**Product**
A self-driving indoor robot that disinfects rooms with fine mist and UV-C light.

**Who needs it**
Hospitals, hotels and halls that run and repair their own machines. One attendant should treat many rooms without standing in the mist or the light.

**Treatment**
- Carry 16 L of water-based disinfectant; mist 2.6 L/h.
- Release mist at least 1.4 m above the floor.
- Light all sides at once, from 0.5 to 1.2 m high.
- Cover lamp glass below 0.9 m whenever it is unlit; keep higher glass inside the outline.
- Put the light out when anybody comes near.

**Moving**
- Fit within 600 mm in plan and 1.9 m in height, and turn round in an 800 mm doorway.
- Weigh at most 55 kg empty.
- Drive at 0.5 m/s, climb 7 degree ramps and cross 8 mm sills, fully loaded.
- Stop before stairs.
- Have a handle for moving by hand: 110 N push, 300 N downward lean.

**Power**
- 24 V; 150 W mean while driving and misting, for 4.5 h.
- Mate with the site's dock: two contacts 141 mm above the floor and 50 mm apart, 29.4 V and 8 A; infrared beacon midway between them, 104 mm up.
- Emergency stop to IEC 60947-5-1.

**Use and care**
- Indoors, on hard floors that may be wet.
- Attendants fill and drain it without tools.
- The operator's technicians change lamps on site with hand tools.

**Making**
- 300 a year.
- The maker builds equipment in small series. It has no steel moulds for large covers, and assembles by hand.

---

**1. What the brief loads**

At the limits the robot weighs 55 + 16 = 71 kg. On 7 degrees, with 3% rolling resistance, it needs 71 × 9.81 × (0.122 + 0.03) = 106 N. A handle push of 110 N acts high up, so it loads the frame and also tries to tip the robot.

**2. A round base that turns within itself**

A square base of 600 mm has a diagonal of 849 mm and cannot turn in an 800 mm doorway. I choose a 500 mm circle, 522 mm long over the bumpers, with two driven wheels on its centre line and four castors.

With rigidly mounted wheels, the castors would bridge the foot of a 7 degree ramp and lift the drive wheels about 10 mm clear. Each wheel therefore hangs on a sprung arm that can drop 100 × sin 8° = 14 mm. The spring gives 75 N at 144 mm from the pivot and the wheel sits at 100 mm. With the weight of arm and motor, that presses about 140 N on the floor. Once on the slope, climbing forward needs a friction of at most 106 / 280 = 0.38, since the drive torque also presses the trailing wheels down.

**3. Motors inside the wheels**

The battery is 132 mm wide and belongs low in the middle. That leaves 96 mm between it and each tyre, arm included, which is too short for a usual 150 W geared motor, well over 100 mm long, in line with the axle. Hub motors need no such room.

- **Torque:** 53 N × 0.085 m = 4.5 N m per wheel, against 5 rated and 12 peak.
- **Speed:** 67 rpm gives 0.6 m/s.
- **Axle:** C45, 16 mm, with 13 mm flats. If the drive wheels carry everything, 350 N acts 32 mm outside the arm, and the hollow clamped section sees about 35 MPa.
- **Bearings:** two 6003 per wheel, one each side of the load.

**4. Lamps that turn away**

Fixed lamps on the body would leave glass exposed below 0.9 m. Hinged doors 147 mm wide would swing out to a radius of up to 202 + 147 = 349 mm, beyond the 600 mm limit. I use three revolving doors with lamps on their backs. They sweep a radius of 75 mm about their own axes, so they stay within 172 + 75 = 247 mm of the robot's middle, inside the base's outline.

Three more lamps stand in mirrored recesses in the column, halfway between the doors in bearing. Glass shows from 472 to 857 mm and from 1,006 to 1,362 mm.

A door of about 1.7 kg turns on a vertical axis and needs well under 0.2 N m. A 1 N m worm motor turns it through 180 degrees in 3 s and holds it without a brake. Screw heads meet a fixed pin at both ends of travel. The mist board counts the motor's Hall pulses: a door that stands still for 0.2 s short of its end has jammed, and is turned back by 30 degrees before it tries again.

**5. Liquid below, mist up the column**

Sixteen litres under the deck would fill 87 of its 109 mm of height over the whole floor, leaving no place for wheels or battery. The tank goes above, scooped out on three sides for the doors. It holds 17.3 L to the brim.

Spray nozzles in the head would need pressure and give coarser drops. I use a 1.7 MHz module with four discs in a chamber above the tank:

- A pump of 24 L/h feeds far more than the 2.6 L/h misted; an overflow pipe returns the rest and keeps 50 mm of liquid over the module.
- A fan drives the mist up a 70 mm riser to four 30 mm outlets, 1,642 mm high.
- A valve that is open at rest drains the chamber when power goes.

Tank and chamber, with their seals and fittings, are of HDPE, PVC, PP, EPDM, FKM and 316 stainless steel.

**6. A frame that spares the covers**

Five 6 mm aluminium plates are joined by posts, stays, uprights and rails. The handle's mounts bolt through the rear shell to blocks on the top plate, so the ABS is only clamped between them and needn't lead the load to the frame. The handle is 20 × 1.5 stainless tube. A lean of 300 N at its middle gives at most 150 N × 261 mm / 375 mm³ = 104 MPa at each mount.

**7. Shapes for 300 a year**

- **Large covers:** vacuum-formed ABS, about 3 mm thick, routed and painted. Body and skirt are split into halves that draw straight off their forms.
- **Tank, chamber, funnel:** rotomoulded HDPE, closed hollows with openings cut afterwards.
- **Plates and brackets:** laser-cut, so changes need no tool. Plain holes in the 6 mm plates are about 6 mm or wider; the smaller ones are tapped.
- **Column and doors:** own aluminium extrusions, with lamp recess and screw ports in the section.
- **Hubs and pivots:** turned; a wheel hub's bearing seat is cut in the same chucking as its tyre seat and magnet bore.
- **Camera hood:** sintered nylon, since its back follows a curved panel.

**8. Bought parts, cables and hoses**

Bought: motor kits, castors, 24 V 35 Ah battery, lamps, mist module, pump, fan, lidar, camera and sensors.

- Battery leads are AWG12 for 18 A and end at a 25 A fuse on the power board.
- One braided trunk climbs an upright to the mist board.
- Motor leads leave through the hollow axles.
- The mist module's cable leaves its chamber through a gland above the liquid.
- Feed hoses are 6 × 4 polyethylene.
- The stop button drops drives, mist and lamps; the computer stays on. Three radar sensors in series feed the lamp relays.

**9. Order of assembly**

1. Bolt castors, pivot blocks and posts to the floor plate; add the arms with finished hub motors.
2. Add sensors, dock contacts, battery and springs, then deck, electronics and skirts.
3. Raise the body frame; fit tray, tank, funnel and mist chamber.
4. Stand the doors in; lower the top plate with column and lamps; add the door motors.
5. Fit shells, hatches and top cover, then riser and head.

**10. Repairs by the operator**

- A column tube comes out upward once the head is off; four screws hold its cap and three its bowl. A door lamp is reached by turning its door.
- Filler and drain hatches are held by magnets. The drain hose pulls out over a bucket.
- The front shell comes off with ten screws and its camera and sonar plugs, each skirt with four screws and one plug.
- The battery slides out forward once the skirts, front stop and middle floor sensor are off.
- Changing mist discs needs covers and top plate off. I accept that workshop job to keep the chamber directly under the riser.

**11. Check against the brief**

The model doesn't yet have the changes called for below: it still has the high handle, unsealed wheel bearings and the present castors, arm springs and front floor sensors, and it lacks the wheel brakes and the door motors' lasting feed.

- **Size and turning:** met; 522 × 500 × 1,684 mm.
- **Empty mass:** met at a calculated 48.4 kg; to be weighed.
- **16 L:** met; the tank holds 17.3 L.
- **2.6 L/h:** to be tested.
- **Mist height:** met, 1,642 mm.
- **Light all round, 0.5 to 1.2 m:** lamps cover all bearings, but no glass shows between 857 and 1,006 mm. Dose there is to be tested.
- **Recessed glass above 0.9 m:** met; the tubes reach 63 + 8 = 71 mm from the axis, the column 80 mm.
- **Covered glass below 0.9 m:** met in normal running while the doors are shut. Missed for the 3 s in which they open or shut; whether the buyer allows that is still to be asked. Missed also after an emergency stop, and when the robot is switched off with its doors open: both cut the door motors too, so open doors stay open until the reset or restart. Before release the door motors and their control must get a feed that both leave on until the doors are shut; its circuit on the two boards and its wire up the trunk have to be worked out. Without it, a stop also keeps a jammed door from turning back. That a door can't hurt a trapped finger is to be tested.
- **Light out near people:** to be tested.
- **Speed:** met, 0.6 m/s.
- **7 degree ramp:** torque met; grip to be tested, above all on wet floors and at the ramp's foot. There the arms hang 10 mm lower, and the springs keep only about 26 of their 75 N.
- **8 mm sill:** to be tested. The front castors carry about 200 N and need a push slightly above their load to climb from rest, which tyres on a wet floor may not give. At 0.5 m/s the robot holds 8 J against 1.6 J of lift, so it must cross rolling. Before release, larger castor wheels or stronger arm springs have to be worked out, also for the ramp's foot.
- **Stairs:** sensors see the floor 370 mm from the middle, 174 mm beyond the foremost castor contact at a square edge, and about 138 mm at one that slants by 25 degrees. Braking at 1 m/s² takes 125 mm, and 0.1 s of reaction 50 mm more, which is more than either edge leaves: the front sensors must look further out before release. Backwards, two sensors leave only 370 × cos 50° − 196 = 42 mm at a square edge, so the robot reverses at 0.2 m/s at most. Both are to be tested.
- **Handle:** the tube holds by calculation, at 104 MPa against a yield of about 210; its mounts, each on two screws 16 mm apart, are to be tested. Against a blocked castor, stability is missed: 475 N × 150 / 948 = 75 N tips the empty robot, and about 100 N the full one. Less will do, since the arms' 14 mm of drop lets the robot lean by 14 / 150, or 5 degrees, before the drive wheels lift. Sills are to be driven over, not pushed over. Before release the handle must come lower, with or without a wider base, so that a 110 N push can't tip the empty robot onto someone; 39 mm more base on each side, all that 600 mm allows, gives only 475 × 189 / 948 = 95 N. A lower handle is worse to push, must clear the rear door's sweep, shades its lamp and needs another hold than the top plate.
- **150 W and 4.5 h:** 24 × 35 / 150 = 5.6 h; to be tested. A 28 Ah battery would last just 4.5 h, with no reserve for ageing or for the wheel brakes asked for below, which draw current while they are open. 35 Ah leaves 24 × 35 / 4.5 − 150 = 37 W for both. Lamps add 190 W, which cuts continuous running to about 2.5 h.
- **Dock:** heights and spacing met. Seven cells take 7 × 4.2 = 29.4 V, and the 10 A fuse passes 8 A; charging is to be tested. The contacts' faces lie 10 mm behind the bumper's, so their reach is to be tested on the site's dock.
- **Emergency stop:** the console has the 16 mm hole for a button to the standard; button and circuit are to be tested.
- **Filling, draining, lamp changes:** met; magnets hold the hatches, the cock takes a quarter turn, and seven screws free the head. The doors' lasting feed must let them stay open for a lamp change.
- **Wet floors:** the hubs' 6003 bearings are listed without seals and must become 6003-2RS. Splashes from below are to be tested.
- **No friction brake:** unpowered, the shorted motors only slow the wheels. They also resist a push by hand; how strongly has to be worked out. The robot must not be left on a ramp. An emergency stop can still leave it there to roll into someone, so before release each drive wheel needs a brake that closes without power and holds at least 71 × 9.81 × 0.122 × 0.085 / 2 = 3.6 N m. Its room, a hand release for pushing and the tyres' grip on a wet ramp have to be worked out.

design.py (build123d, millimetres) builds the pieces and their assembly, and ends with product, the parts list, where each made piece names the folder of its shop programs. Its other words: bodies: what moves as one, the first standing still; joins: how the copies of a body hold; joints: a tree, each at 0 in the pose drawn; stops: copies that meet at the end of a range; rolls: how it runs on the floor; springs: their two ends; order: each copy with the way it comes from, and how far; show: about six seconds of the product at work; along: threaded on before the wire is fixed; carries: the load of its use; yearly: how many are made in a year; spec: the ratings, loads, sizes and flows of such a product; drives: what moves each axis; tools: tool points with their payload; harnesses: wires and cables with their ends, holds and runs, cut to length. Part 1 of 4:

FILE: design.py
"""Mobile disinfection robot: mist head, UV-C column and three revolving lamp doors on a differential-drive base.

The front is -x. A bearing is an angle about z, from the front toward the robot's left (-y).
"""
import functools
import math

from build123d import *


# ---------------------------------------------------------------- sizes: skin
WALL = 3  # vacuum-formed ABS
SEAM, GLUE = 1, 0.1
ROUTED_R = 4  # corners of routed openings
BASE_R, BODY_R, COLUMN_R, HEAD_R = 250, 205, 80, 180
SKIRT_Z, SHELL_Z, BODY_TOP, HEAD_Z, RIM_Z, HEIGHT = 36, 158, 1006, 1394, 1594, 1684
COVER_DEPTH, COVER_EDGE_R, DRAFT = 15, 9, 3
COVER_Z = BODY_TOP - COVER_DEPTH
BAND_Z, BAND_H, BAND_T, BAND_R = 88, 32, 3, 246
WINDOWS, WINDOW_Z, WINDOW_D = (-50, 0, 50), 104, 18  # floor sensors and dock receiver look out through each half of the band
BUMPER_Z, BUMPER_H, BUMPER_T, BUMPER_HALF = 54, 26, 11, 56
SLOT_Z, SLOT_H, SLOT_MIDDLE, SLOT_END = 221, 24, 344, 70  # the lidar slot ends SLOT_END past the middle of the side doors

# Outlines of the round covers, from below: radius, height, blend radius.
SKIRT = [(BASE_R - 5, SKIRT_Z, 0), (BASE_R, SKIRT_Z + 11, 15), (BASE_R, BAND_Z - 5, 4), (BAND_R, BAND_Z - 1, 1),
         (BAND_R, BAND_Z + BAND_H + 1, 1), (BASE_R, BAND_Z + BAND_H + 5, 4), (BASE_R, SHELL_Z - SEAM, 0)]
DRUM = [(BASE_R, SHELL_Z, 0), (BASE_R, 203, 50), (BODY_R, 278, 90), (BODY_R, COVER_Z - SEAM, 0)]
BOWL = [(0, HEAD_Z, 0), (COLUMN_R, HEAD_Z, 4), (COLUMN_R + 4.5, 1490, 60), (HEAD_R - 2, 1555, 42), (HEAD_R, RIM_Z, 0)]
RIM_GAP = 1.5
CAP = [(HEAD_R, RIM_Z + RIM_GAP, 0), (HEAD_R - 1, 1614, 12), (125, 1639, 200), (68, 1654, 5), (64, HEIGHT, 9), (0, HEIGHT, 0)]
OUTLETS = (45, 135, 225, 315)
POD_R, POD_TOP = 46, 1660
OUTLET_R, OUTLET_Z, OUTLET_TILT, OUTLET_HOLE, OUTLET_BORE = 138, 1642, 45, 34, 30

PANEL_Z, PANEL_HALF, PANEL_FLANK, PANEL_FACE, PANEL_CORNER = 460, 102, 94, 68, 70
PANEL = [(450, 3), (635, 8), (815, 21), (1000, 42)]  # height, and how far the panel stands off the drum
CONSOLE_OUT, CONSOLE_KNEE, CONSOLE_SLOPE = 34, 177, 50
STOP_DOWN, STOP_HOLE = 48, 16.2  # 16 mm panel hole, IEC 60947-5-1
HOOD_Z, HOOD_H, HOOD_W, HOOD_OUT = 520, 105, 76, 236
CAMERA_Z, CAMERA_HOLE = 548, 30
SONARS, SONAR_Z, SONAR_D, SONAR_BEZEL = (-16, 16), 380, 16, (38, 20)
HATCH = 114
FILL_Z, FILL_H, FILL_W = 770, 78, 72
DRAIN_Z, DRAIN_H, DRAIN_W = 342, 66, 124
FILL_PULL = (815, 32, 38)  # height of its middle, and width and height of its hole
DRAIN_PULL = (388, 44, 26)
PULL_DEEP, PULL_WALL, PULL_LIP = 16, 1.5, 4.5
FULL_LAMP_Z, FULL_LAMP_D = 883, 6
VENTS, VENT_W, VENT_H, VENT_R = [770 + 14 * k for k in range(6)], 80, 8, 3.5  # air inlet on the right side
HANDLE_Z, HANDLE_D, HANDLE_WALL, HANDLE_AT, HANDLE_R, HANDLE_LEG, HANDLE_START = 948, 20, 1.5, 106, 219, 40, 6
HANDLE_BEND = round(HANDLE_R - HANDLE_LEG * math.tan(math.radians(HANDLE_AT - 90)), 1)
MOUNT_L, MOUNT_H, MOUNT_OUT = 52, 26, 233
MOUNT_BACK, MOUNT_SCREWS = 3.1, (-8, 8)  # degrees from the mount's middle to its pair of screws
DOORS, DOOR_R, DOOR_W, DOOR_Z, DOOR_H = (60, 180, 300), 172, 147, 347, 564
OPENING_W, OPENING_Z, OPENING_H = 153, 342, 577
BRACKET_HOLE = 24  # cover screws stand this far from the foot of their bracket
BASE_SCREWS, TOP_SCREWS = (-85, -20, 20, 85), (-85, 85)  # from the middle of a half; the handle holds the rear one's top
SEAMS, SEAM_SCREW, SEAM_SCREWS_Z = (90, 270), 2.5, (530, 725)  # the shells are screwed to a rail, so many degrees from each seam
COVER_STAYS, COVER_STAY_R = (38, 160, 200, 322), 160
CONTACT_Z, CONTACT_Y, CONTACT_D = 141, 25, 18
SWITCH_AT, SWITCH_HOLE = 205, 16.2
BUMPER_LEAD, BUMPER_LEAD_Z = 14, 76  # a bumper's lead: bearing from its middle and height

# ---------------------------------------------------------------- sizes: frame
PLATE_T, M5_HOLE = 6, 6  # the laser cuts no hole narrower than the plate is thick
FLOOR_Z, DECK_Z, SHELF_Z, TOP_Z = 70, 185, 326, 922
FLOOR_TOP, DECK_TOP, SHELF_TOP, TOP_TOP = (z + PLATE_T for z in (FLOOR_Z, DECK_Z, SHELF_Z, TOP_Z))
FLOOR_R, SHELF_R = 242, 199
BRACKET_T, BRACKET_W, BRACKET_FOOT, CLINCH_HOLE = 2, 14, 14, 5.4
RAIL_W, RAIL_T, RAIL_PORT_R = 32, 5, 188
SKIRT_SCREW_Z, SHELL_SCREW_Z, TOP_SCREW_Z = FLOOR_TOP + BRACKET_HOLE, DECK_TOP + BRACKET_T - BRACKET_HOLE, TOP_TOP + BRACKET_HOLE

# ---------------------------------------------------------------- sizes: column and doors
PROFILE_WALL = 2
RIB_T, RIB_W = 3.5, 8  # the wall where an M3 screw goes in
LAMPS, TROUGH_R, TROUGH_FLOOR, TROUGH_MOUTH, LAMP_R = (0, 120, 240), 47, 19, 34, 63
PORT_R = 68  # the column's screw ports
RISER_D, RISER_BORE = 75, 70
DOOR_END_T = 4
DOOR_BACK = [(-10, -64), (12, -32), (12, 32), (-10, 64)]  # the lamp's trough
DOOR_PORTS = [(16.5, -58), (16.5, 58)]
DOOR_CROWN = 3  # its edges lie so far under the skin, which slides on over them
MIRROR_T, CLIP_T = 0.5, 0.6
END_TAP = 16  # threads in the ends of profiles and posts
DOOR_L = DOOR_H - 2 * DOOR_END_T
HOLDER_Z, HOLDER_SCREW_Y, DOOR_CLIP_Z = 85, 26, 450  # lamp holder and clip, from the door's lower end
DOOR_FIXINGS = [Pos(DOOR_BACK[1][0], y, z) * Rot(0, -90, 0) for y, z in ((-HOLDER_SCREW_Y, HOLDER_Z), (HOLDER_SCREW_Y, HOLDER_Z), (0, DOOR_CLIP_Z))]
DOOR_HUB_R, DOOR_HUB_SCREW, DOOR_SPIGOT, DOOR_JOURNAL, DOOR_WAY = 16, 12, 14, 16, 10
DOOR_BEARING_H, DOOR_BEARING_SPIGOT, DOOR_BEARING_FLANGE, DOOR_BEARING_SCREW = 8, 22, 6, 18
DOOR_SET_Z = 8.5
DOOR_LUGS, DOOR_STOP = [(-6.4, -44.8), (-6.4, 35.2)], (0, 40)  # two screw heads on a door's upper end meet a pin in the top plate, open and shut
STOP_PIN_D, STOP_PIN_L, STOP_PIN_HOLE, STOP_PIN_Z = 6, 16, 5.98, 913  # ISO 2338 m6
DOOR_SWITCH_D, DOOR_SWITCH_L, DOOR_SWITCH_Z = 8, 30, 919  # M8 x 1, 2 over the first lug of a shut door; the second passes on a smaller circle
DOOR_MOTOR_SCREWS = [(x, y) for x in (-25, 8) for y in (-9, 9)]  # 46 x 32 worm gear motor
GEARBOX_X, MOTOR_PLATE_T, MOTOR_PLATE_SCREW = -8.5, 3, 21
DOOR_LAMP_L, DOOR_LAMP_OUT, DOOR_TUBE_D, DOOR_TUBE_Y = 410, 17, 17.5, 10.5  # 36 W twin tube, 2G11 base
COLUMN_LAMP_Z, COLUMN_LAMP_L, COLUMN_CAP_D, COLUMN_CLIP_Z = 948, 436, 19, 1373  # T5 tube of 436, four-pin base; it lifts 10 to come off its pins
COLUMN_MIRROR_L, DOOR_MIRROR_L = 386, DOOR_L - 4
BOOT_H, BOOT_FLANGE, BOOT_GRIP = BODY_TOP - COLUMN_LAMP_Z, 6, 15
COLUMN_GASKET_R, COLUMN_GASKET_T, COLUMN_GASKET_GRIP = 88, 3, 0.4

# ---------------------------------------------------------------- sizes: wheels and suspension
SIDES = (-1, 1)  # left, right
WHEEL_R, TYRE_W, TYRE_BORE, TRACK = 85, 45, 131, 370
HUB_R, HUB_BORE_R, HUB_SCREW_R, HUB_SCREWS = 68, 58, 63, 6
RIM_R, RIM_W, RIM_T, TYRE_FOOT = 73, 40, 3, 41.5  # the hub's flange and the cover squeeze the tyre's foot between them
SEAT_R, JOURNAL_R, BEARINGS_Z = 34.98 / 2, 17.01 / 2, (-24, 16)  # bearing 6003: housing N7, shaft m5; the cover leaves 0.2 along the axis
AXLE_FLATS, AXLE_FLAT_Z, AXLE_BORE, LEAD_Z, LEAD_D = 13, -32.1, 8, -8.5, 8
LEAD_BUNDLE, LEAD_SLEEVE, LEAD_BEND, LEAD_SEAL_SQUEEZE = 4.6, 5.6, 6, 0.2  # three AWG18 and seven AWG26 wires in PTFE
KEY_Z, KEY_FLOOR = 5, 6.5  # DIN 6885 for a 20 shaft
ARM_Y, ARM_W, ARM_H, PIVOT_X, PIVOT_Z = 139, 27.6, 22, -100, 90
ARM_RISE, ARM_DROOP = 5.7, 8  # degrees; the wheel stays on the floor while the castors bridge the foot of a ramp
ARM_LOW, ARM_TOP, TAIL_LOW, TAIL_TOP = PIVOT_Z - ARM_H / 2, PIVOT_Z + ARM_H / 2, 102, 112
AXLE_SLOT, CLAMP_X, CLAMP_T, BUSH_D = 16.2, 16, 6, 12
SPRING_X, SPRING_D, SPRING_WIRE, SPRING_COILS, SPRING_FREE, SPRING_SEAT_T = 44, 28, 2.8, 12, 90, 3
SPRING_L = DECK_Z - TAIL_TOP - 2 * SPRING_SEAT_T
DROOP_X, DROOP_GAP, DROOP_SCREW_L, BUFFER_H, BUFFER_POST_L = 68, 23.8, 20, 15, 58
BLOCK_L, BLOCK_W, BLOCK_H, BLOCK_Y, BLOCK_SCREW = 44, 25, 30, 111.5, 15
PIVOT_D, PIVOT_L, PIVOT_SUNK = 10, 40, 10  # shoulder screw ISO 7379
CASTORS = [(x, y) for x in (-173, 173) for y in (-78, 78)]  # as far out as they can swivel inside the skirt

# ---------------------------------------------------------------- sizes: base and frame
POST_D, STAY_D = 16, 12
POSTS = [(x, y) for x in (-130, 130) for y in (-145, 145)]
BODY_POSTS = ((75, 160), (122, 186))  # bearing and radius, on both sides
UPRIGHTS, UPRIGHT_R, UPRIGHT_W = (30, 150, 210, 330), 185, 20
BATTERY_X, BATTERY_L, BATTERY_W, BATTERY_H = -20, 280, 132, 76  # it slides out under the front shell once skirts, front stop and middle floor sensor are off
MAT_T = 2  # it keeps the battery off the tips of the castors' screws
STRAP_T, STRAP_W, STRAP_X, STRAP_SCREW, PAD_T, PAD_GAP = 2, 25, 70, 80, 5, 4.1
BATTERY_STOP_W, BATTERY_STOP_H, BATTERY_STOP_HOLES = 70, 26, [(14, -25), (14, 25)]
FLOOR_SENSORS = (*WINDOWS, 180 + WINDOWS[0], 180 + WINDOWS[2])
FLOOR_SENSOR_TILT, FLOOR_SENSOR_BACK, FLOOR_SENSOR_SCREW = 40, 17, 13
SENSOR_BRACKET_W, SENSOR_BRACKET_FEET = 36, [(-34, -10), (-34, 10)]
RECEIVER_D, RECEIVER_L, RECEIVER_HOLE = 12, 24, 12.5  # M12 x 1
PRESENCE_SENSORS = ((12, 176), (130, 188), (230, 188))  # bearing and radius; radar looks through the skin
CONTACT_X, CONTACT_BLOCK = 232, (16, 80, 82)
GROMMETS, GROMMET_HOLE = [(x, side * 98) for side in SIDES for x in (-15, 45, 88)], 32
CABLE_NOTCHES, NOTCH_W, NOTCH_R = {"shelf": (0, 218), "top": (119, 218, 242)}, 22, 177
SCREEN_X, SCREEN_H, SCREEN_T, SCREEN_HOLE, SCREEN_LINE = -125, 60, 1, 25, [(-210, 94), (-40, 0), (40, 0), (210, 94)]
BOARD_T, BOARD_EDGE = 1.6, 4.5
POWER_BOARD, MIST_BOARD = (160, 100), (150, 64)
EAR, EAR_T, LIDAR_LEAD_Z = 10, 2.5, 16
TIE_W, TIE_H = 19, 4.5
NUT_H, RING_TERMINAL_T = 5.2, 0.8  # M6

# ---------------------------------------------------------------- sizes: tank and mist unit
ROTO_WALL, TRAY_WALL, TRAY_H = 4, 2, 10
TRAY_FLAT, TRAY_BAY_R, TRAY_BAY_W = 142, 196, 100  # the tray ends short of the doors, and reaches out under the drain cock
SPILL_AT, SPILL_D, SPILL_WALL, SPILL_Z = (108, -144), 12, 1, 55
TANK_Z, TANK_H, TANK_R, SCOOP_R = SHELF_TOP + GLUE + TRAY_WALL, 320, 168, 84  # 17.3 L to the brim
TANK_TOP = TANK_Z + TANK_H
TANK_PAD_D, TANK_PAD_T, TANK_PAD_GAP = 30, 15, 10  # the pads still press on a tank that is 1% short
TANK_PADS = [(-45, 0), (-125, -48), (-125, 48), (104, -94), (98, 69)]
TANK_PLATE_Z = TANK_TOP + TANK_PAD_GAP
TANK_PLATE_TOP = TANK_PLATE_Z + PLATE_T
TANK_STAYS, TANK_STAY_R = (21, 134, 226, 339), 181
FILLER_R, FILLER_D, FILLER_Z = 122, 50, 640
HOPPER_WALL, HOPPER_THROAT, HOPPER_W, HOPPER_FACE, HOPPER_GASKET_T = 3, 58, 80, 198.9, 3  # the funnel squeezes the foam on the hatch's seat by 30%
HOPPER_BACK, HOPPER_STAY_Y, HOPPER_STAY_L, STRAINER_D = FILLER_R - HOPPER_THROAT / 2, 20, 160, 7
OVERFLOW_X, OVERFLOW_D, OVERFLOW_Z, LEVEL_Z = -135, 25, 635, 795  # the overflow keeps 50 of liquid over the discs
PIPE_WALL, SEAL_T, SEAL_FLANGE, SEAL_SQUEEZE = 2.5, 4, 2, 0.7
PIPE_LEAD, PIPE_LEAD_L = 1, 3.5  # lead-in of a pipe that goes into a seal
VALVE_X, VALVE_TUBE = -100, 10
LANCE, GAUGE, LANCE_R = 228, 252, 138
COCK, COCK_Z, COCK_THREAD, COCK_PITCH, COCK_THREAD_L = 124, 364, 20.955, 1.814, 14  # G1/2
COCK_H, COCK_BORE, COCK_PLUG, COCK_TAIL_Z, COCK_TAIL_L, DIP_SLOPE, DIP_GAP = 18, 8, 14, 10, 34, 15, 2  # the dip tube leaves 0.1 L in the tank
HOSE_D, HOSE_BORE, HOSE_STOWED, HOSE_UP = 14, 10, (-70, 36, -3), 300
BOSS_D, BOSS_L, BOSS_FLANGE = 28, 16, 3
CHAMBER_X, CHAMBER_L, CHAMBER_W, CHAMBER_Z, CHAMBER_H, CHAMBER_RIM = -50, 230, 124, 712, 156, 21
GASKET_T, LID_T, RIVET_NUT_D, RIVET_NUT_HEAD = 2.4, 10, 6, 1.6  # the lid seats on the nuts' heads, with the gasket (closed-cell EPDM, 3/32 inch) squeezed by a third
LID_Z = CHAMBER_Z + CHAMBER_H + RIVET_NUT_HEAD
LID_TOP = LID_Z + LID_T
LID_SCREWS = [(x, y) for x in (-138, -95, -45, 38) for y in (-49, 49)] + [(-152, 0), (52, 0)]
CHAMBER_STAYS = [(-180, 0), (-22, -80), (-22, 80)]
SIDE_PORTS = {"Gland": (0, 828), "Inlet fitting": (32, 816), "Chamber float switch": (20, 775)}  # x and z
PORT_D, PORT_L, BACK_NUT_H = 16, 14, 7  # M16 x 1.5
MODULE_X, MODULE_STUD = -30, 40
WASHER_T, WASHER_SQUEEZED = 1.5, 1.2
FAN_X, FAN_S, FAN_T, FAN_HOLES, FAN_BORE, FAN_HUB = -100, 80, 25, 71.5, 76.4, 35
BAFFLE_T, BAFFLE_W, BAFFLE_LINE, BAFFLE_SCREWS = 1, 76, [(-58, -0.5), (-42, -0.5), (-42, -28), (32, -28)], [(-51.5, -28), (-51.5, 28)]
SOCKET_R, SOCKET_H, SOCKET_FLOOR, SOCKET_GROOVE = 42.5, 24, 4, (39.5, 14, 17.4)
RISER_L = HEAD_Z - LID_TOP - 2 * SOCKET_FLOOR - 3

# ---------------------------------------------------------------- sizes: catalogue units
CASTOR_D = 50  # wheel diameter
CASTOR_W = 20  # tread width
CASTOR_H = 70  # total height, floor to plate top
CASTOR_PL = 60  # plate length
CASTOR_PW = 60  # plate width
CASTOR_PT = 2  # plate thickness
CASTOR_HX = 48  # bolt holes apart, along the plate's length
CASTOR_HY = 48  # bolt holes apart, along its width
CASTOR_HOLE = 6.2  # bolt hole
CASTOR_OFF = 23  # axle behind the swivel axis
CASTOR_HUB = 25  # hub length, between the fork's legs
CASTOR_AXLE = 6  # axle bolt
CASTOR_T = 2  # fork sheet thickness
CASTOR_RACE = 40  # diameter of the swivel bearing
CASTOR_RH = 8  # height of the swivel bearing
KEY_B = 6  # width
KEY_H = 6  # height
KEY_L = 14  # length over the round ends
KEY_CHAMFER = 0.3  # chamfer of the long edges
STANDOFF_M = 3  # both threads, major diameter
STANDOFF_PITCH = 0.5  # thread pitch
STANDOFF_L = 10  # length of the hexagon, the height that it gives
STANDOFF_STUD = 6  # stud length
STANDOFF_AF = 5.5  # width across flats
STANDOFF_DEPTH = 6  # female thread depth


# ---------------------------------------------------------------- places and shared features
UP = (Align.CENTER, Align.CENTER, Align.MIN)
DOWN = (Align.CENTER, Align.CENTER, Align.MAX)
FLIP = Rot(180, 0, 0)


def facing(bearing, r=0, z=0):
    """Upright, with x pointing outward at that bearing."""
    return Rot(0, 0, 180 + bearing) * Pos(r, 0, z)


def outward(bearing, r, z):
    """With z pointing outward at that bearing, and y up."""
    return facing(bearing, r, z) * Plane.YZ.location


def polar(bearing, r):
    return -r * math.cos(math.radians(bearing)), -r * math.sin(math.radians(bearing))


def chord(r, y):
    return math.sqrt(r * r - y * y)


def nearest(shapes, *point):
    return shapes.sort_by_distance(Vector(*point))[0]


CONSOLE = facing(0, CONSOLE_KNEE, BODY_TOP) * Rot(0, CONSOLE_SLOPE, 0)  # x runs down the slope
OUTLET_SEATS = [facing(b, OUTLET_R, OUTLET_Z) * Rot(0, OUTLET_TILT, 0) for b in OUTLETS]
FULL_LAMP_AT = outward(HATCH, BODY_R, FULL_LAMP_Z)


def inset(outline, wall):
    """The outline of a round cover, a wall further in."""
    ways = [math.atan2(b[1] - a[1], b[0] - a[0]) for a, b in zip(outline, outline[1:])]
    rows = []
    for (r, z, blend), a, b in zip(outline, ways[:1] + ways, ways + ways[-1:]):
        if a == b and r:
            rows.append((r - wall / math.sin(a), z, 0))
        else:
            reach, way = wall / math.cos((b - a) / 2), (a + b) / 2
            rows.append((r and r - reach * math.sin(way), z + reach * math.cos(way), blend and blend - math.copysign(wall, b - a)))
    return rows


def turned(outline):
    """A solid about z through (radius, height) or (radius, height, blend radius)."""
    with BuildPart() as body:
        with BuildSketch(Plane.XZ) as half:
            Polygon(*[row[:2] for row in outline], align=None)
            for r, z, *blend in outline:
                if any(blend):
                    fillet(nearest(half.vertices(), r, z), blend[0])
        revolve(half.sketch, Axis.Z)
    return body.part


def spun(outline, wall=0):
    """The solid body of a round cover or, with a wall, the room in it."""
    rows = inset(outline, wall)
    return turned([(0, rows[0][1])] * bool(rows[0][0]) + rows + [(0, rows[-1][1])] * bool(rows[-1][0]))


def sector(r, thick, z, high, wide, corner=0):
    """A piece of a cylinder wall about +x, of outer radius r; wide is measured along its middle."""
    angle = math.degrees(wide / (r - thick / 2))
    with BuildPart() as piece:
        with BuildSketch(Plane.XZ.rotated((0, 0, -angle / 2))) as section:
            with Locations((r - thick / 2, z + high / 2)):
                Rectangle(thick, high)
        revolve(section.sketch, Axis.Z, angle)
        if corner:
            fillet([e for e in piece.edges() if abs(e.length - thick) < 1e-4], corner)
    return piece.part


def opening(bearing, z, high, wide, corner=ROUTED_R):
    """What the router takes out of a cover, square to it at that bearing."""
    with BuildPart() as cut:
        with BuildSketch(Plane(outward(bearing, 150, z + high / 2))) as window:
            RectangleRounded(wide, high, corner)
        extrude(window.sketch, 120)
    return cut.part


# ---------------------------------------------------------------- skin
def half_cover(outline, bearing):
    # Front and rear halves meet in a seam on each side
    with BuildPart() as half:
        add(spun(outline))
        add(spun(outline, WALL), mode=Mode.SUBTRACT)
        split(bisect_by=Plane(outward(bearing, SEAM / 2, 0)))
    return half.part


def skirt_holes(middle):
    """Place and diameter of each hole in a skirt."""
    holes = [(outward(middle + b, BAND_R, SKIRT_SCREW_Z), 4.5) for b in BASE_SCREWS]
    holes.append((outward(middle + BUMPER_LEAD, BASE_R, BUMPER_LEAD_Z), 6))
    holes += [(outward(middle + b, BAND_R, WINDOW_Z), WINDOW_D) for b in WINDOWS]
    if middle:
        holes += [(outward(middle, BASE_R, CONTACT_Z) * Pos(y, 0, 0), CONTACT_D + 2) for y in (-CONTACT_Y, CONTACT_Y)]
        holes.append((outward(SWITCH_AT, BASE_R, CONTACT_Z), SWITCH_HOLE))
    return holes


def handle_screws(r):
    return [outward(side * (HANDLE_AT - MOUNT_BACK), r, HANDLE_Z) * Pos(x, 0, 0) for side in (1, -1) for x in MOUNT_SCREWS]


def shell_screws(middle):
    low = [outward(middle + b, BASE_R, SHELL_SCREW_Z) for b in BASE_SCREWS]
    edges = [outward(middle + side * (SEAMS[0] - SEAM_SCREW), BODY_R, z) for side in SIDES for z in SEAM_SCREWS_Z]
    return low + edges + [outward(b, BODY_R, TOP_SCREW_Z) for b in TOP_SCREWS if not middle]


def shell_holes(middle):
    holes = [(place, 4.5) for place in shell_screws(middle)]
    if middle:
        return holes + [(place, 6.6) for place in handle_screws(BODY_R)] + [(FULL_LAMP_AT, FULL_LAMP_D)]
    return holes + [(outward(b, BODY_R, SONAR_Z), SONAR_D) for b in SONARS]


def drills(holes):
    return [place * Solid.make_cylinder(d / 2, 20, Plane.XY.offset(-12)) for place, d in holes]


def make_front_skirt():
    with BuildPart() as skirt:
        add(half_cover(SKIRT, 0))
        add(drills(skirt_holes(0)), mode=Mode.SUBTRACT)
    return skirt.part


def make_rear_skirt():
    with BuildPart() as skirt:
        add(half_cover(SKIRT, 180))
        add(drills(skirt_holes(180)), mode=Mode.SUBTRACT)
    return skirt.part


BAND_L, BAND_HOLE = math.pi * (BAND_R + BAND_T / 2) - SEAM, 9


def make_band():
    with BuildPart() as band:
        add(sector(BAND_R + BAND_T, BAND_T, BAND_Z, BAND_H, BAND_L))
        add(drills([(outward(180 + b, BAND_R, SKIRT_SCREW_Z), BAND_HOLE) for b in BASE_SCREWS]), mode=Mode.SUBTRACT)
        add(drills([(outward(180 + b, BAND_R, WINDOW_Z), WINDOW_D) for b in WINDOWS]), mode=Mode.SUBTRACT)
    return band.part


def console_notch():
    """The front shell's top edge drops under the console."""
    side = [(60, 890), (88, COVER_Z - 21), (128, COVER_Z + 7), (128, COVER_Z + 20)]
    with BuildSketch(Plane(outward(0, 150, 0))) as notch:
        Polygon(*side, *[(-y, z) for y, z in reversed(side)], align=None)
        fillet(notch.vertices(), ROUTED_R)
    return notch.sketch


def make_front_shell():
    with BuildPart() as shell:
        add(half_cover(DRUM, 0))
        for bearing in DOORS[::2]:
            add(opening(bearing, OPENING_Z, OPENING_H, OPENING_W), mode=Mode.SUBTRACT)
            add(opening(bearing, SLOT_Z, SLOT_H, 2 * SLOT_END), mode=Mode.SUBTRACT)
        add(opening(0, SLOT_Z, SLOT_H, SLOT_MIDDLE), mode=Mode.SUBTRACT)
        add(opening(0, CAMERA_Z - CAMERA_HOLE / 2, CAMERA_HOLE, CAMERA_HOLE), mode=Mode.SUBTRACT)
        extrude(console_notch(), 120, mode=Mode.SUBTRACT)
        add(drills(shell_holes(0)), mode=Mode.SUBTRACT)
    return shell.part


def make_rear_shell():
    with BuildPart() as shell:
        add(half_cover(DRUM, 180))
        add(opening(DOORS[1], OPENING_Z, OPENING_H, OPENING_W), mode=Mode.SUBTRACT)
        add(opening(HATCH, FILL_Z, FILL_H, FILL_W), mode=Mode.SUBTRACT)
        add(opening(HATCH, DRAIN_Z, DRAIN_H, DRAIN_W), mode=Mode.SUBTRACT)
        add([opening(-HATCH, z, VENT_H, VENT_W, VENT_R) for z in VENTS], mode=Mode.SUBTRACT)
        add(drills(shell_holes(180)), mode=Mode.SUBTRACT)
    return shell.part


def nose(out, wall, flanges=True):
    """Level section of the front panel's back where it stands so far off the drum; with a wall, of its face."""
    brow, foot = (-chord(BODY_R + out, PANEL_FACE), PANEL_FACE), (-chord(BODY_R, PANEL_FLANK), PANEL_FLANK)
    edge = (-chord(BODY_R, PANEL_HALF + 10), PANEL_HALF + 10) if flanges else tuple(1.3 * f - 0.3 * b for f, b in zip(foot, brow))
    with BuildSketch() as section:
        with BuildLine():
            if flanges:
                Line(brow, foot)
                RadiusArc(foot, edge, BODY_R)
            else:
                Line(brow, edge)
            Line(edge, (-150, edge[1] + 3))
            mirror(about=Plane.XZ)
            ThreePointArc(brow, (-BODY_R - out, 0), (brow[0], -brow[1]))
            Line((-150, edge[1] + 3), (-150, -edge[1] - 3))
        make_face()
        fillet([nearest(section.vertices(), brow[0], side * brow[1]) for side in (1, -1)], 25)
        if flanges:
            fillet([nearest(section.vertices(), foot[0], side * foot[1]) for side in (1, -1)], 8)
        if wall:
            offset(amount=wall)
    return section.sketch


@functools.cache
def panel_body(wall):
    with BuildPart() as body:
        loft([Pos(0, 0, z) * nose(out, wall) for z, out in PANEL])
    return body.part


def panel_outline():
    """The panel from the front. Its upper edge runs a seam under the console's rim."""
    def rim(y, out):
        drop = (chord(BODY_R + WALL + out, y) - CONSOLE_KNEE) * math.tan(slope) + COVER_DEPTH / math.cos(slope)
        return y, BODY_TOP - drop - SEAM
    slope = math.radians(CONSOLE_SLOPE)
    brow = rim(PANEL_FACE + 2, CONSOLE_OUT)
    with BuildSketch(Plane(outward(0, 150, 0))) as outline:
        with BuildLine():
            Polyline(brow, rim(PANEL_FLANK + 3, 0), rim(PANEL_HALF, 0), (PANEL_HALF, PANEL_Z))
            mirror(about=Plane.YZ)
            Line((-PANEL_HALF, PANEL_Z), (PANEL_HALF, PANEL_Z))
            ThreePointArc(brow, rim(0, CONSOLE_OUT), (-brow[0], brow[1]))
        make_face()
        fillet(outline.vertices().group_by(Axis.Y)[0], PANEL_CORNER)
        fillet([nearest(outline.vertices(), side * brow[0], brow[1]) for side in (1, -1)], 20)
    return outline.sketch


def make_front_panel():
    with BuildPart() as panel:
        add(panel_body(WALL))
        extrude(panel_outline(), 120, mode=Mode.INTERSECT)
        add(panel_body(0), mode=Mode.SUBTRACT)
        split(bisect_by=Plane(outward(0, 170, 0)))
        with Locations(outward(0, BODY_R, CAMERA_Z)):
            Hole(CAMERA_HOLE / 2)
    return panel.part


def cover_body(wall):
    """The drum's top with the console's slope; with a wall, the room under it."""
    run = 92
    low = BODY_TOP - run * math.tan(math.radians(CONSOLE_SLOPE))
    grow = (COVER_Z - low) * math.tan(math.radians(DRAFT)) - wall
    side = inset([(CONSOLE_KNEE + run, low, 0), (CONSOLE_KNEE, BODY_TOP, 25), (0, BODY_TOP, 0)], wall)
    with BuildPart() as body:
        with BuildSketch(Plane.XY.offset(low)) as plan:
            Circle(BODY_R + grow)
            add(nose(CONSOLE_OUT, WALL + grow, flanges=False))
            fillet([v for v in plan.vertices() if abs(v.Y) > PANEL_FLANK - 4], 20 - grow)
        extrude(amount=BODY_TOP - low + 1, taper=DRAFT)
        with BuildSketch(Plane.XZ) as slope:
            Polygon(*[(-r, z) for r, z, _ in side[:2]], (BASE_R, BODY_TOP - wall), (BASE_R, low), align=None)
            fillet(nearest(slope.vertices(), -side[1][0], side[1][1]), side[1][2])
        extrude(amount=BASE_R, both=True, mode=Mode.INTERSECT)
        tops = [f for f in body.faces() if f.normal_at().Z > 0.3]
        fillet([e for f in tops for e in f.edges() if sum(e in g.edges() for g in tops) == 1], COVER_EDGE_R - wall)
    return body.part


def make_top_cover():
    with BuildPart() as below:
        with Locations((0, 0, COVER_Z)):
            Box(3 * BASE_R, 3 * BASE_R, 200, align=DOWN)
        split(bisect_by=Plane(CONSOLE).offset(-COVER_DEPTH), keep=Keep.BOTTOM)
    with BuildPart() as cover:
        add(cover_body(0))
        add(cover_body(WALL), mode=Mode.SUBTRACT)
        add(below.part, mode=Mode.SUBTRACT)
        with Locations((0, 0, BODY_TOP)):
            Hole(COLUMN_R + SEAM, 10)
            with Locations(*[polar(b, COVER_STAY_R) for b in COVER_STAYS]):
                Hole(5.5 / 2, 10)
        with Locations(CONSOLE * Pos(STOP_DOWN, 0, 0)):
            Hole(STOP_HOLE / 2, 10)
    return cover.part


HOOD_LEAN, HOOD_WALL = 11, 2
HOOD_FACE = outward(0, HOOD_OUT, HOOD_Z) * Rot(-HOOD_LEAN, 0, 0)
CAMERA_SEAT = HOOD_FACE * Pos(0, CAMERA_Z - HOOD_Z + 5, -HOOD_WALL)


def make_camera_hood():
    with BuildPart() as hood:
        for wall, mode in ((0, Mode.ADD), (HOOD_WALL, Mode.SUBTRACT)):
            with BuildPart(mode=mode) as body:
                with BuildSketch(Plane(HOOD_FACE * Pos(0, HOOD_H / 2, -wall))):
                    RectangleRounded(HOOD_W - 2 * wall, HOOD_H - 2 * wall, 18 - wall)
                extrude(amount=-40)
                fillet(body.faces().sort_by(Axis.X)[0].edges(), 4 - wall)
        add(panel_body(WALL + 2 * GLUE), mode=Mode.SUBTRACT)
        with BuildSketch(Plane(CAMERA_SEAT)):
            SlotOverall(52, 14)
        extrude(amount=HOOD_WALL, mode=Mode.SUBTRACT)
    return hood.part


HATCH_T, HATCH_GAP, SEAT_T, SEAT_LAP = 2, 1.5, 1, 6
SLIT_W, SLIT_H = 100, 2


def hatch(z, high, wide, pull):
    with BuildPart() as sheet:
        add(sector(BODY_R, HATCH_T, z + HATCH_GAP, high - 2 * HATCH_GAP, wide - 2 * HATCH_GAP, 3))
        with Locations((BODY_R, 0, pull[0])):
            Box(20, *pull[1:], mode=Mode.SUBTRACT)
    return sheet.part


def make_filler_hatch():
    return hatch(FILL_Z, FILL_H, FILL_W, FILL_PULL)


def make_drain_hatch():
    with BuildPart() as sheet:
        add(hatch(DRAIN_Z, DRAIN_H, DRAIN_W, DRAIN_PULL))
        add(sector(BODY_R + 1, HATCH_T + 2, DRAIN_Z + DRAIN_H - HATCH_GAP - SLIT_H, 2 * SLIT_H, SLIT_W), mode=Mode.SUBTRACT)
    return sheet.part


def hatch_frame(r, z, high, wide, margin, thick=SEAT_T):
    """A frame round a hatch's opening that reaches so far past its edge"""
    with BuildPart() as frame:
        add(sector(r, thick, z - margin, high + 2 * margin, wide + 2 * margin, 3))
        add(sector(r + 1, thick + 2, z + SEAT_LAP, high - 2 * SEAT_LAP, wide - 2 * SEAT_LAP, 3), mode=Mode.SUBTRACT)
    return frame.part


def make_filler_seat():
    return hatch_frame(BODY_R - WALL, FILL_Z, FILL_H, FILL_W, SEAT_LAP)


def make_drain_seat():
    return hatch_frame(BODY_R - WALL, DRAIN_Z, DRAIN_H, DRAIN_W, SEAT_LAP)


def make_handle():
    ends = [facing(HANDLE_AT, HANDLE_R), facing(-HANDLE_AT, HANDLE_R) * FLIP]
    (a, b), (d, c) = ([(end * Pos(0, y, 0)).position for y in (HANDLE_START, HANDLE_LEG)] for end in ends)
    with BuildPart() as handle:
        with BuildLine() as path:
            Line(a, b)
            TangentArc(b, c, tangent=b - a)
            Line(c, d)
        with BuildSketch(Plane(a, z_dir=b - a)):
            Circle(HANDLE_D / 2)
            Circle(HANDLE_D / 2 - HANDLE_WALL, mode=Mode.SUBTRACT)
        sweep(path=path.wire())
    return handle.part


MOUNT_BORE, MOUNT_SET, MOUNT_TAP = HANDLE_D + 0.2, 16, 12
MOUNT_TAPS = [outward(180 - MOUNT_BACK, BODY_R, 0) * Pos(x, 0, 0) * FLIP for x in MOUNT_SCREWS]


def mount_outline():
    with BuildSketch() as outline:
        with Locations((MOUNT_OUT, 0)):
            Rectangle(40, MOUNT_L, align=(Align.MAX, Align.CENTER))
        fillet(nearest(outline.vertices(), MOUNT_OUT, -MOUNT_L / 2), 14)
        Circle(BODY_R, mode=Mode.SUBTRACT)
    return outline.sketch


def make_handle_mount():
    with BuildPart() as mount:
        extrude(mount_outline(), MOUNT_H / 2, both=True)
        with Locations(Pos(HANDLE_R, MOUNT_L / 2, 0) * Rot(-90, 0, 0)):
            Hole(MOUNT_BORE / 2, MOUNT_L / 2 - HANDLE_START)
        with Locations(*MOUNT_TAPS):
            Hole(6 / 2, MOUNT_TAP)
        with Locations(Pos(MOUNT_OUT, MOUNT_SET, 0) * Rot(0, 90, 0)):
            Hole(4 / 2, 8)
    return mount.part


def trough(grow=0):
    """Corners of one of the column's lamp troughs, which run out past its wall."""
    flare = (TROUGH_MOUTH - TROUGH_FLOOR) / (chord(COLUMN_R, TROUGH_MOUTH) - TROUGH_R)
    side = [(r, TROUGH_FLOOR + flare * (r - TROUGH_R) + grow * math.hypot(1, flare)) for r in (TROUGH_R - grow, COLUMN_R + 5)]
    return [(r, -y) for r, y in side] + side[::-1]


def column_section(port):
    with BuildSketch() as room:
        Circle(COLUMN_R - PROFILE_WALL)
        with PolarLocations(0, 3, 180):
            Polygon(*trough(PROFILE_WALL), align=None, mode=Mode.SUBTRACT)
        with PolarLocations(TROUGH_R, 3, 180):
            Rectangle(2 * RIB_T, RIB_W, mode=Mode.SUBTRACT)
        with PolarLocations(PORT_R, 3):
            Circle(4.6, mode=Mode.SUBTRACT)
            Rectangle(COLUMN_R - PORT_R, 2.5, align=(Align.MIN, Align.CENTER), mode=Mode.SUBTRACT)
    with BuildSketch() as section:
        Circle(COLUMN_R)
        with PolarLocations(0, 3, 180):
            Polygon(*trough(), align=None, mode=Mode.SUBTRACT)
        add(room.sketch, mode=Mode.SUBTRACT)
        with PolarLocations(PORT_R, 3):
            Circle(port / 2, mode=Mode.SUBTRACT)
    return section.sketch


def tapped_profile(section, length, ports, d):
    """A length of a profile, with its screw ports tapped at both ends."""
    with BuildPart() as profile:
        extrude(section, length)
        with Locations(*[(x, y, z) for x, y in ports for z in (0, length - END_TAP)]):
            Cylinder(d / 2, END_TAP, align=UP, mode=Mode.SUBTRACT)
    return profile.part


COLUMN_PORTS = [polar(b, PORT_R) for b in DOORS]
COLUMN_FIXINGS = [outward(b, TROUGH_R, COLUMN_CLIP_Z - TOP_TOP) for b in LAMPS]


def make_column():
    with BuildPart() as column:
        add(tapped_profile(column_section(4.2), HEAD_Z - TOP_TOP, COLUMN_PORTS, 5))
        with Locations(*COLUMN_FIXINGS):
            Hole(3 / 2, RIB_T + 1)
    return column.part


def door_outline(back):
    edge = chord(BODY_R - DOOR_CROWN, DOOR_W / 2) - DOOR_R
    with BuildSketch() as outline:
        with BuildLine():
            ThreePointArc((edge, DOOR_W / 2), (BODY_R - DOOR_R, 0), (edge, -DOOR_W / 2))
            Polyline((edge, -DOOR_W / 2), (DOOR_BACK[0][0], 3 - DOOR_W / 2), *back, (DOOR_BACK[0][0], DOOR_W / 2 - 3), (edge, DOOR_W / 2))
        make_face()
    return outline.sketch


def door_section(port):
    with BuildSketch() as room:
        offset(door_outline(DOOR_BACK), -PROFILE_WALL, kind=Kind.INTERSECTION)
        with Locations(*DOOR_PORTS):
            Circle(4.5, mode=Mode.SUBTRACT)
        with Locations(*[(place.position.X, place.position.Y) for place in DOOR_FIXINGS]):
            Rectangle(2 * RIB_T, RIB_W, mode=Mode.SUBTRACT)
    with BuildSketch() as section:
        add(door_outline(DOOR_BACK))
        add(room.sketch, mode=Mode.SUBTRACT)
        with Locations(*DOOR_PORTS):
            Circle(port / 2, mode=Mode.SUBTRACT)
    return section.sketch


def make_door():
    with BuildPart() as door:
        add(tapped_profile(door_section(3.3), DOOR_L, DOOR_PORTS, 4))
        with Locations(*DOOR_FIXINGS):
            Hole(3 / 2, RIB_T + 1)
    return door.part


def make_head_bowl():
    with BuildPart() as bowl:
        add(spun(BOWL))
        add(spun(BOWL, WALL), mode=Mode.SUBTRACT)
        with Locations((0, 0, HEAD_Z + WALL)):
            Hole(RISER_BORE / 2, WALL)
            with Locations(*COLUMN_PORTS):
                Hole(5.5 / 2, WALL)
    return bowl.part


def cap_body(wall, outline=CAP):
    """The dome with its crown and four outlet pods; with a wall, the room under it."""
    with BuildPart() as pod:
        with BuildSketch(Plane(outward(180, 50, POD_TOP - POD_R))):
            with Locations(Rot(0, 0, -90)):
                Circle(POD_R - wall)
        extrude(amount=200)
        split(bisect_by=Plane(Pos(OUTLET_R, 0, OUTLET_Z) * Rot(0, OUTLET_TILT, 0)).offset(-wall), keep=Keep.BOTTOM)
        fillet(pod.edges().filter_by(GeomType.ELLIPSE), 7 - wall)
        with Locations((0, 0, RIM_Z + 5 - wall)):
            Cylinder(HEAD_R - 5 - wall, 100, align=UP, mode=Mode.INTERSECT)
    with BuildPart() as body:
        add(spun(outline, wall))
        add([facing(b) * pod.part for b in OUTLETS])
    return body.part


CAP_SCREWS = [outward(b, HEAD_R, RIM_Z + 7) for b in OUTLETS]


def make_head_cap():
    with BuildPart() as cap:
        add(cap_body(0))
        add(cap_body(WALL), mode=Mode.SUBTRACT)
        with Locations(*OUTLET_SEATS):
            Hole(OUTLET_HOLE / 2, 2 * WALL)
        with Locations(*CAP_SCREWS):
            Hole(3.2 / 2, 2 * WALL)
    return cap.part


RING_Z, RING_H, RING_T, RING_R, RING_PILOT = RIM_Z - 19, 32, 10, HEAD_R - WALL - 1, 11
RING_L = 2 * math.pi * (RING_R - RING_T / 2) - SEAM
CORD_D, CORD_Z = 10, RING_Z + RING_H + 3.6  # the foam cord is stuck on the ring, and the cap squeezes it by 27%


def make_head_ring():
    """The spigot that is cemented into the bowl's rim, seam and all; the cap's screws end in it, outside the seal"""
    with BuildPart() as ring:
        add(sector(RING_R, RING_T, RING_Z, RING_H, RING_L))
        with Locations(*CAP_SCREWS):
            Hole(2.3 / 2, RING_PILOT)
    return ring.part


OUTLET_OUTSIDE = [(OUTLET_HOLE / 2 - 0.6, -10), (OUTLET_HOLE / 2 - 0.1, -9.5), (OUTLET_HOLE / 2 - 0.1, 0), (19, 0), (19, 2)]


def make_outlet():
    return turned(OUTLET_OUTSIDE + [(OUTLET_BORE / 2, 2), (OUTLET_BORE / 2, -10)])


# ---------------------------------------------------------------- where the electric units stand
# Cased units: length, width, height, and their sockets as (plug, x, y on top) or (plug, side, y, z on an end).
UNITS = {
    "Wheel driver": (120, 76, 30, {"left": ("Mini-Fit 2x5", -44, -10), "right": ("Mini-Fit 2x5", 44, -10), "power": ("XT60", -14, -26), "bus": ("JST XH 3", 12, -26)}),
    "Computer": (110, 84, 38, {"feed": ("JST XH 4", 30, 25), "lidar": ("USB-A", 1, 18, 16), "camera": ("USB-A", 1, -14, 24), "speaker": ("JST XH 2", -1, 10, 20)}),
    "Speaker": (60, 40, 20, {"in": ("JST XH 2", 1, 0, 12)}),
    "Lidar": (56, 56, 29, {}),
    "Ballast": (120, 60, 28, {"power": ("XT30", 0, 18), "a": ("Mini-Fit 2x2", -45, -15), "b": ("Mini-Fit 2x2", 0, -15), "c": ("Mini-Fit 2x2", 45, -15)}),
    "Mist converter": (90, 46, 24, {"in": ("JST VH 2", 30, 10), "out": ("JST VH 2", 30, -12)}),
    "Pump": (60, 40, 38, {"in": ("JST XH 2", -1, 0, 24)}),
}
PLUGS = {"Mini-Fit 2x5": (22.2, 9.6, 9), "Mini-Fit 2x2": (9.6, 9.6, 9), "XT30": (10.2, 5.2, 6), "XT60": (15.5, 8.2, 8), "USB-A": (12, 4.5, 12), "JST VH 2": (7.9, 8.5, 7),
         **{f"JST XH {n}": (2.3 + 2.5 * n, 5.7, 5) for n in (2, 3, 4)}, **{f"JST PH {n}": (1.8 + 2 * n, 4.5, 4.5) for n in (3, 4, 6)}}
ACROSS = Rot(0, 0, 90)
UNIT_PLACES = {
    "Wheel driver": [Pos(-52, 0, DECK_TOP) * ACROSS],
    "Computer": [Pos(160, 0, DECK_TOP) * ACROSS],
    "Speaker": [Pos(35, -178, DECK_TOP)],
    "Lidar": [Pos(-165, 0, DECK_TOP) * ACROSS],
    "Ballast": [Pos(10, 0, SHELF_Z) * Rot(0, 0, -90) * FLIP, facing(120, 131, TOP_TOP) * Rot(0, 0, -90)],
    "Mist converter": [facing(0, 122, TOP_TOP) * Rot(0, 0, -90)],
    "Pump": [facing(240, 95, TANK_PLATE_TOP) * ACROSS],
}
POWER_BOARD_AT = Pos(48, 0, DECK_TOP + STANDOFF_L) * ACROSS
MIST_BOARD_AT = facing(240, 128, TOP_TOP + STANDOFF_L) * ACROSS
# The nets on the boards' connectors, from pin 1 on.
POWER_PLUGS = {
    "J1": ["GND", "BAT"], "J2": ["GND", "DRIVES"], "J3": ["DOOR_RETURN", "DOOR_UV"], "J4": ["GND", "TRUNK"], "J5": ["GND", "DOCK"],
    "J6": ["GND", "A", "B"], "J7": ["+12V", "GND", "A", "B"], "J8": ["GND", "A", "B", "KEYED", "RUN", "CLEAR"],
    "J9": [net for n in (1, 2, 3) for net in (f"FLOOR{n}", "GND", "+5V")],
    "J10": [net for n in (1, 2) for net in ("+5V", f"PING{n}", f"ECHO{n}", "GND")],
    "J11": ["BUMP2", "GND", "GLOW", "KEYED", "KEYED", "KEY"], "J12": ["BUMP1", "GND", "GLOW", "KEYED"],
    "J13": [net for signal in ("FLOOR4", "FLOOR5", "BEACON") for net in (signal, "GND", "+5V")],
}
WATCH = ("RUN", "WATCH1", "WATCH2", "CLEAR")  # the presence sensors' contacts lie in series
MIST_PLUGS = {
    "J1": POWER_PLUGS["J4"], "J2": POWER_PLUGS["J8"], "J3": ["KEYED", "RUN"],
    **{f"J{3 + n}": [f"OPEN{n}", "+5V", f"HALL{n}A", f"HALL{n}B", "GND", f"SHUT{n}", "AUX", f"HOME{n}", "GND"] for n in (1, 2, 3)},
    "J7": ["AUX", "PUMP", "AUX", "VALVE", "AUX", "FAN", "DRY", "GND", "TANK", "GND", "FULL"],
    "J8": ["MIST_RETURN", "MIST"], "J9": ["COLUMN_RETURN", "COLUMN_UV"],
    "J10": [net for pair in zip(WATCH, WATCH[1:]) for net in ("AUX", "GND", *pair)], "J11": ["AUX", "LAMP"],
}
BATTERY_AT = Pos(BATTERY_X, 0, FLOOR_TOP)
BATTERY_STOPS = [BATTERY_AT * facing(b, BATTERY_L / 2 + PAD_GAP) for b in (0, 180)]
BATTERY_SOCKET = outward(180, BATTERY_L / 2 + 4, 58) * Pos(-35, 0, 0)
FLOOR_SENSOR_SOCKET = Pos(0, 0, 13)
FLOOR_SENSOR_SEAT = Pos(0, 0, WINDOW_Z - FLOOR_TOP) * Rot(0, FLOOR_SENSOR_TILT - 90, 0) * Pos(0, 0, FLOOR_SENSOR_BACK) * ACROSS
FLOOR_SENSOR_EARS = [FLOOR_SENSOR_SEAT * Pos(side * FLOOR_SENSOR_SCREW, 0, 0) for side in SIDES]
PRESENCE_SOCKET = Pos(0, 19, 0) * FLIP
DOOR_MOTOR_SOCKET = Pos(-68, 0, -25) * ACROSS * FLIP
SCREEN_AT = outward(180, SCREEN_X, DECK_TOP + SCREEN_H / 2)
SCREEN_WAY = Pos(0, LIDAR_LEAD_Z - SCREEN_H / 2, 0)
WING = math.degrees(math.atan2(SCREEN_LINE[3][1], SCREEN_LINE[3][0] - SCREEN_LINE[2][0]))
SCREEN_FIXINGS = [Pos(side * SCREEN_LINE[2][0], BRACKET_HOLE - SCREEN_H / 2, 0) * Rot(0, -side * WING, 0) * Pos(side * 90, 0, SCREEN_T / 2) for side in SIDES]
BRACKETS = {
    "floor": [facing(m + b, chord(BAND_R - WALL, BRACKET_W / 2), FLOOR_TOP) for m in (0, 180) for b in BASE_SCREWS],
    "deck": [facing(m + b, chord(BASE_R - WALL, BRACKET_W / 2), DECK_TOP + BRACKET_T) * FLIP for m in (0, 180) for b in BASE_SCREWS]
    + [SCREEN_AT * p * Rot(0, 180, 0) * Plane.YZ.location.inverse() * Pos(0, 0, -BRACKET_HOLE) for p in SCREEN_FIXINGS],
    "top": [facing(b, chord(BODY_R - WALL, BRACKET_W / 2), TOP_TOP) for b in TOP_SCREWS] + [facing(b, r, TOP_TOP) for b, r in PRESENCE_SENSORS],
}
HANDLE_BLOCK_R, HANDLE_BLOCK_W, HANDLE_BLOCK_H, HANDLE_BLOCK_FEET = 180, 48, 29, [(187, -18), (187, 18)]
HANDLE_BLOCKS = [facing(side * (HANDLE_AT - MOUNT_BACK), 0, TOP_TOP) for side in (1, -1)]
SENSOR_BRACKETS = [facing(b, BAND_R, FLOOR_TOP) for b in FLOOR_SENSORS]


def grid(long, wide):
    return [(x * long / 2, y * wide / 2) for x in (-1, 1) for y in (-1, 1)]


def spots(places, points):
    """Where the points of each place lie in plan."""
    return [tuple((place * Pos(x, y, 0)).position)[:2] for place in places for x, y in points]


def ears(name, copy=0):
    long, wide, *_ = UNITS[name]
    return spots([UNIT_PLACES[name][copy]], grid(long + EAR, wide - EAR))


def board_holes(size):
    long, wide = size[0] - 2 * BOARD_EDGE, size[1] - 2 * BOARD_EDGE
    return grid(long, wide) + [(0, -wide / 2), (0, wide / 2)]


def feet(level):
    return spots(BRACKETS[level], [(-BRACKET_FOOT, 0)])


def socket_place(name, socket):
    long, _, high, sockets = UNITS[name]
    _, *where = sockets[socket]
    return Pos(*where, high) if len(where) == 2 else Pos(0, where[1], 0) * outward(90 + 90 * where[0], long / 2, where[2])


CASTOR_SCREWS = spots([Pos(x, y, 0) for x, y in CASTORS], grid(CASTOR_HX, CASTOR_HY))
BLOCK_SCREWS = [(PIVOT_X + x, side * BLOCK_Y) for side in SIDES for x in (-BLOCK_SCREW, BLOCK_SCREW)]

STRAP_SCREWS = spots([BATTERY_AT], grid(2 * STRAP_X, 2 * STRAP_SCREW)) + spots(BATTERY_STOPS, BATTERY_STOP_HOLES)
SENSOR_BRACKET_SCREWS = spots(SENSOR_BRACKETS, SENSOR_BRACKET_FEET)
CONTACT_SCREWS = [(CONTACT_X - CONTACT_BLOCK[0] / 2, y) for y in (-CONTACT_Y, CONTACT_Y)]
DECK_UNIT_SCREWS = [p for name in ("Wheel driver", "Computer", "Speaker", "Lidar") for p in ears(name)]
DOOR_BEARING_SCREWS = spots([facing(b, DOOR_R) for b in DOORS], [(0, -DOOR_BEARING_SCREW), (0, DOOR_BEARING_SCREW)])
MOTOR_PLATE_HOLES = [(GEARBOX_X, side * MOTOR_PLATE_SCREW) for side in SIDES]
MOTOR_PLATE_SCREWS = spots([facing(b, DOOR_R) for b in DOORS], MOTOR_PLATE_HOLES)
COLUMN_HOLDER_SCREW = 16
COLUMN_HOLDER_SCREWS = spots([facing(b, LAMP_R) for b in LAMPS], [(0, -COLUMN_HOLDER_SCREW), (0, COLUMN_HOLDER_SCREW)])
BODY_POST_SPOTS = [polar(side * b, r) for b, r in BODY_POSTS for side in (1, -1)]
LANCE_AT, GAUGE_AT = polar(LANCE, LANCE_R), polar(GAUGE, LANCE_R)
UPRIGHT_SPOTS = [polar(b, UPRIGHT_R) for b in UPRIGHTS]
TANK_STAY_SPOTS = [polar(b, TANK_STAY_R) for b in TANK_STAYS]
COVER_STAY_SPOTS = [polar(b, COVER_STAY_R) for b in COVER_STAYS]
DOOR_SPOTS = [polar(b, DOOR_R) for b in DOORS]
STOP_PIN_SPOTS, DOOR_SWITCH_SPOTS = (spots([facing(b, DOOR_R) for b in DOORS], [spot]) for spot in (DOOR_STOP, DOOR_LUGS[0]))
RAIL_SPOTS = [polar(b, RAIL_PORT_R) for b in SEAMS]
FILLER_STAY_SPOTS = spots([facing(HATCH, HOPPER_BACK - STAY_D / 2)], [(0, side * HOPPER_STAY_Y) for side in SIDES])
HANDLE_FEET = spots(HANDLE_BLOCKS, HANDLE_BLOCK_FEET)
FAN_SCREWS = spots([Pos(FAN_X, 0, 0)], grid(FAN_HOLES, FAN_HOLES))
SPRING_SPOTS, BUFFER_SPOTS = ([(x, side * ARM_Y) for side in SIDES] for x in (SPRING_X, 0))
SPILL_WAY = {SPILL_D + 2: [SPILL_AT]}

# Tapped holes of the plates, by thread.
FLOOR_TAPS = {6: CASTOR_SCREWS, 5: STRAP_SCREWS, 4: feet("floor") + SENSOR_BRACKET_SCREWS}
DECK_TAPS = {5: SPRING_SPOTS, 4: feet("deck") + DECK_UNIT_SCREWS, 3: spots([POWER_BOARD_AT], board_holes(POWER_BOARD))}
SHELF_TAPS = {4: ears("Ballast") + DOOR_BEARING_SCREWS}
TANK_PLATE_TAPS = {4: ears("Pump")}
TOP_TAPS = {6: HANDLE_FEET, 4: feet("top") + MOTOR_PLATE_SCREWS + ears("Ballast", 1) + ears("Mist converter"),
            3: spots([MIST_BOARD_AT], board_holes(MIST_BOARD)) + COLUMN_HOLDER_SCREWS}


# ---------------------------------------------------------------- frame
def pierced(outline, thick, *patterns):
    """A plate on z = 0 with holes, given as {diameter: spots}."""
    with BuildPart() as plate:
        with BuildSketch():
            add(outline)
            for d, points in (item for pattern in patterns for item in pattern.items()):
                with Locations(*points):
                    Circle(d / 2, mode=Mode.SUBTRACT)
        extrude(amount=thick)
    return plate.part


def strip(line, thick, wide, holes=()):
    """Bent sheet whose middle follows the line in XZ, with inside radii of one thickness; holes: (place, diameter)."""
    with BuildPart() as sheet:
        with BuildSketch(Plane.XZ):
            with BuildLine():
                FilletPolyline(*line, radius=1.5 * thick)
            trace(line_width=thick)
        extrude(amount=wide / 2, both=True)
        for place, d in holes:
            with Locations(place):
                Cylinder(d / 2, 3 * thick, mode=Mode.SUBTRACT)
    return sheet.part


def make_floor_plate():
    # A well on each side takes motor lead, arm and wheel.
    well = [(-90, 122), (-16, 122), (-16, 98), (16, 98), (16, 122), (44, 122), (44, 155), (90, 155), (90, 217), (-90, 217)]
    with BuildSketch() as wells:
        Polygon(*well, align=None)
        fillet(wells.vertices(), 6)
        mirror(about=Plane.XZ)
    with BuildSketch() as outline:
        Circle(FLOOR_R)
        add(wells.sketch, mode=Mode.SUBTRACT)
        with PolarLocations(FLOOR_R, 2, BUMPER_LEAD):
            RectangleRounded(36, NOTCH_W, 6, mode=Mode.SUBTRACT)  # for the leads of bumper and light strip
    return pierced(outline.sketch, PLATE_T, FLOOR_TAPS, SPILL_WAY, {6.6: POSTS + BLOCK_SCREWS, M5_HOLE: CONTACT_SCREWS})


def make_deck():
    with BuildSketch() as outline:
        Circle(FLOOR_R)
    return pierced(outline.sketch, PLATE_T, DECK_TAPS, SPILL_WAY, {6.6: POSTS + BODY_POST_SPOTS + BUFFER_SPOTS, GROMMET_HOLE: GROMMETS})


def notched_disc(level):
    with BuildSketch() as outline:
        Circle(SHELF_R)
        with Locations(*[facing(b, NOTCH_R) for b in CABLE_NOTCHES[level]]):
            RectangleRounded(50, NOTCH_W, 6, align=(Align.MIN, Align.CENTER), mode=Mode.SUBTRACT)
    return outline.sketch


SUNK_D = 13.6  # for ISO 10642 M6, flush under the drip tray
SHELF_SUNK = [Pos(x, y, PLATE_T) for x, y in BODY_POST_SPOTS]


def make_shelf():
    with BuildPart() as shelf:
        add(pierced(notched_disc("shelf"), PLATE_T, SHELF_TAPS, SPILL_WAY, {M5_HOLE: UPRIGHT_SPOTS + TANK_STAY_SPOTS + RAIL_SPOTS, DOOR_BEARING_SPIGOT + 0.4: DOOR_SPOTS}))
        with Locations(*SHELF_SUNK):
            CounterSinkHole(6.6 / 2, SUNK_D / 2, counter_sink_angle=90)
    return shelf.part
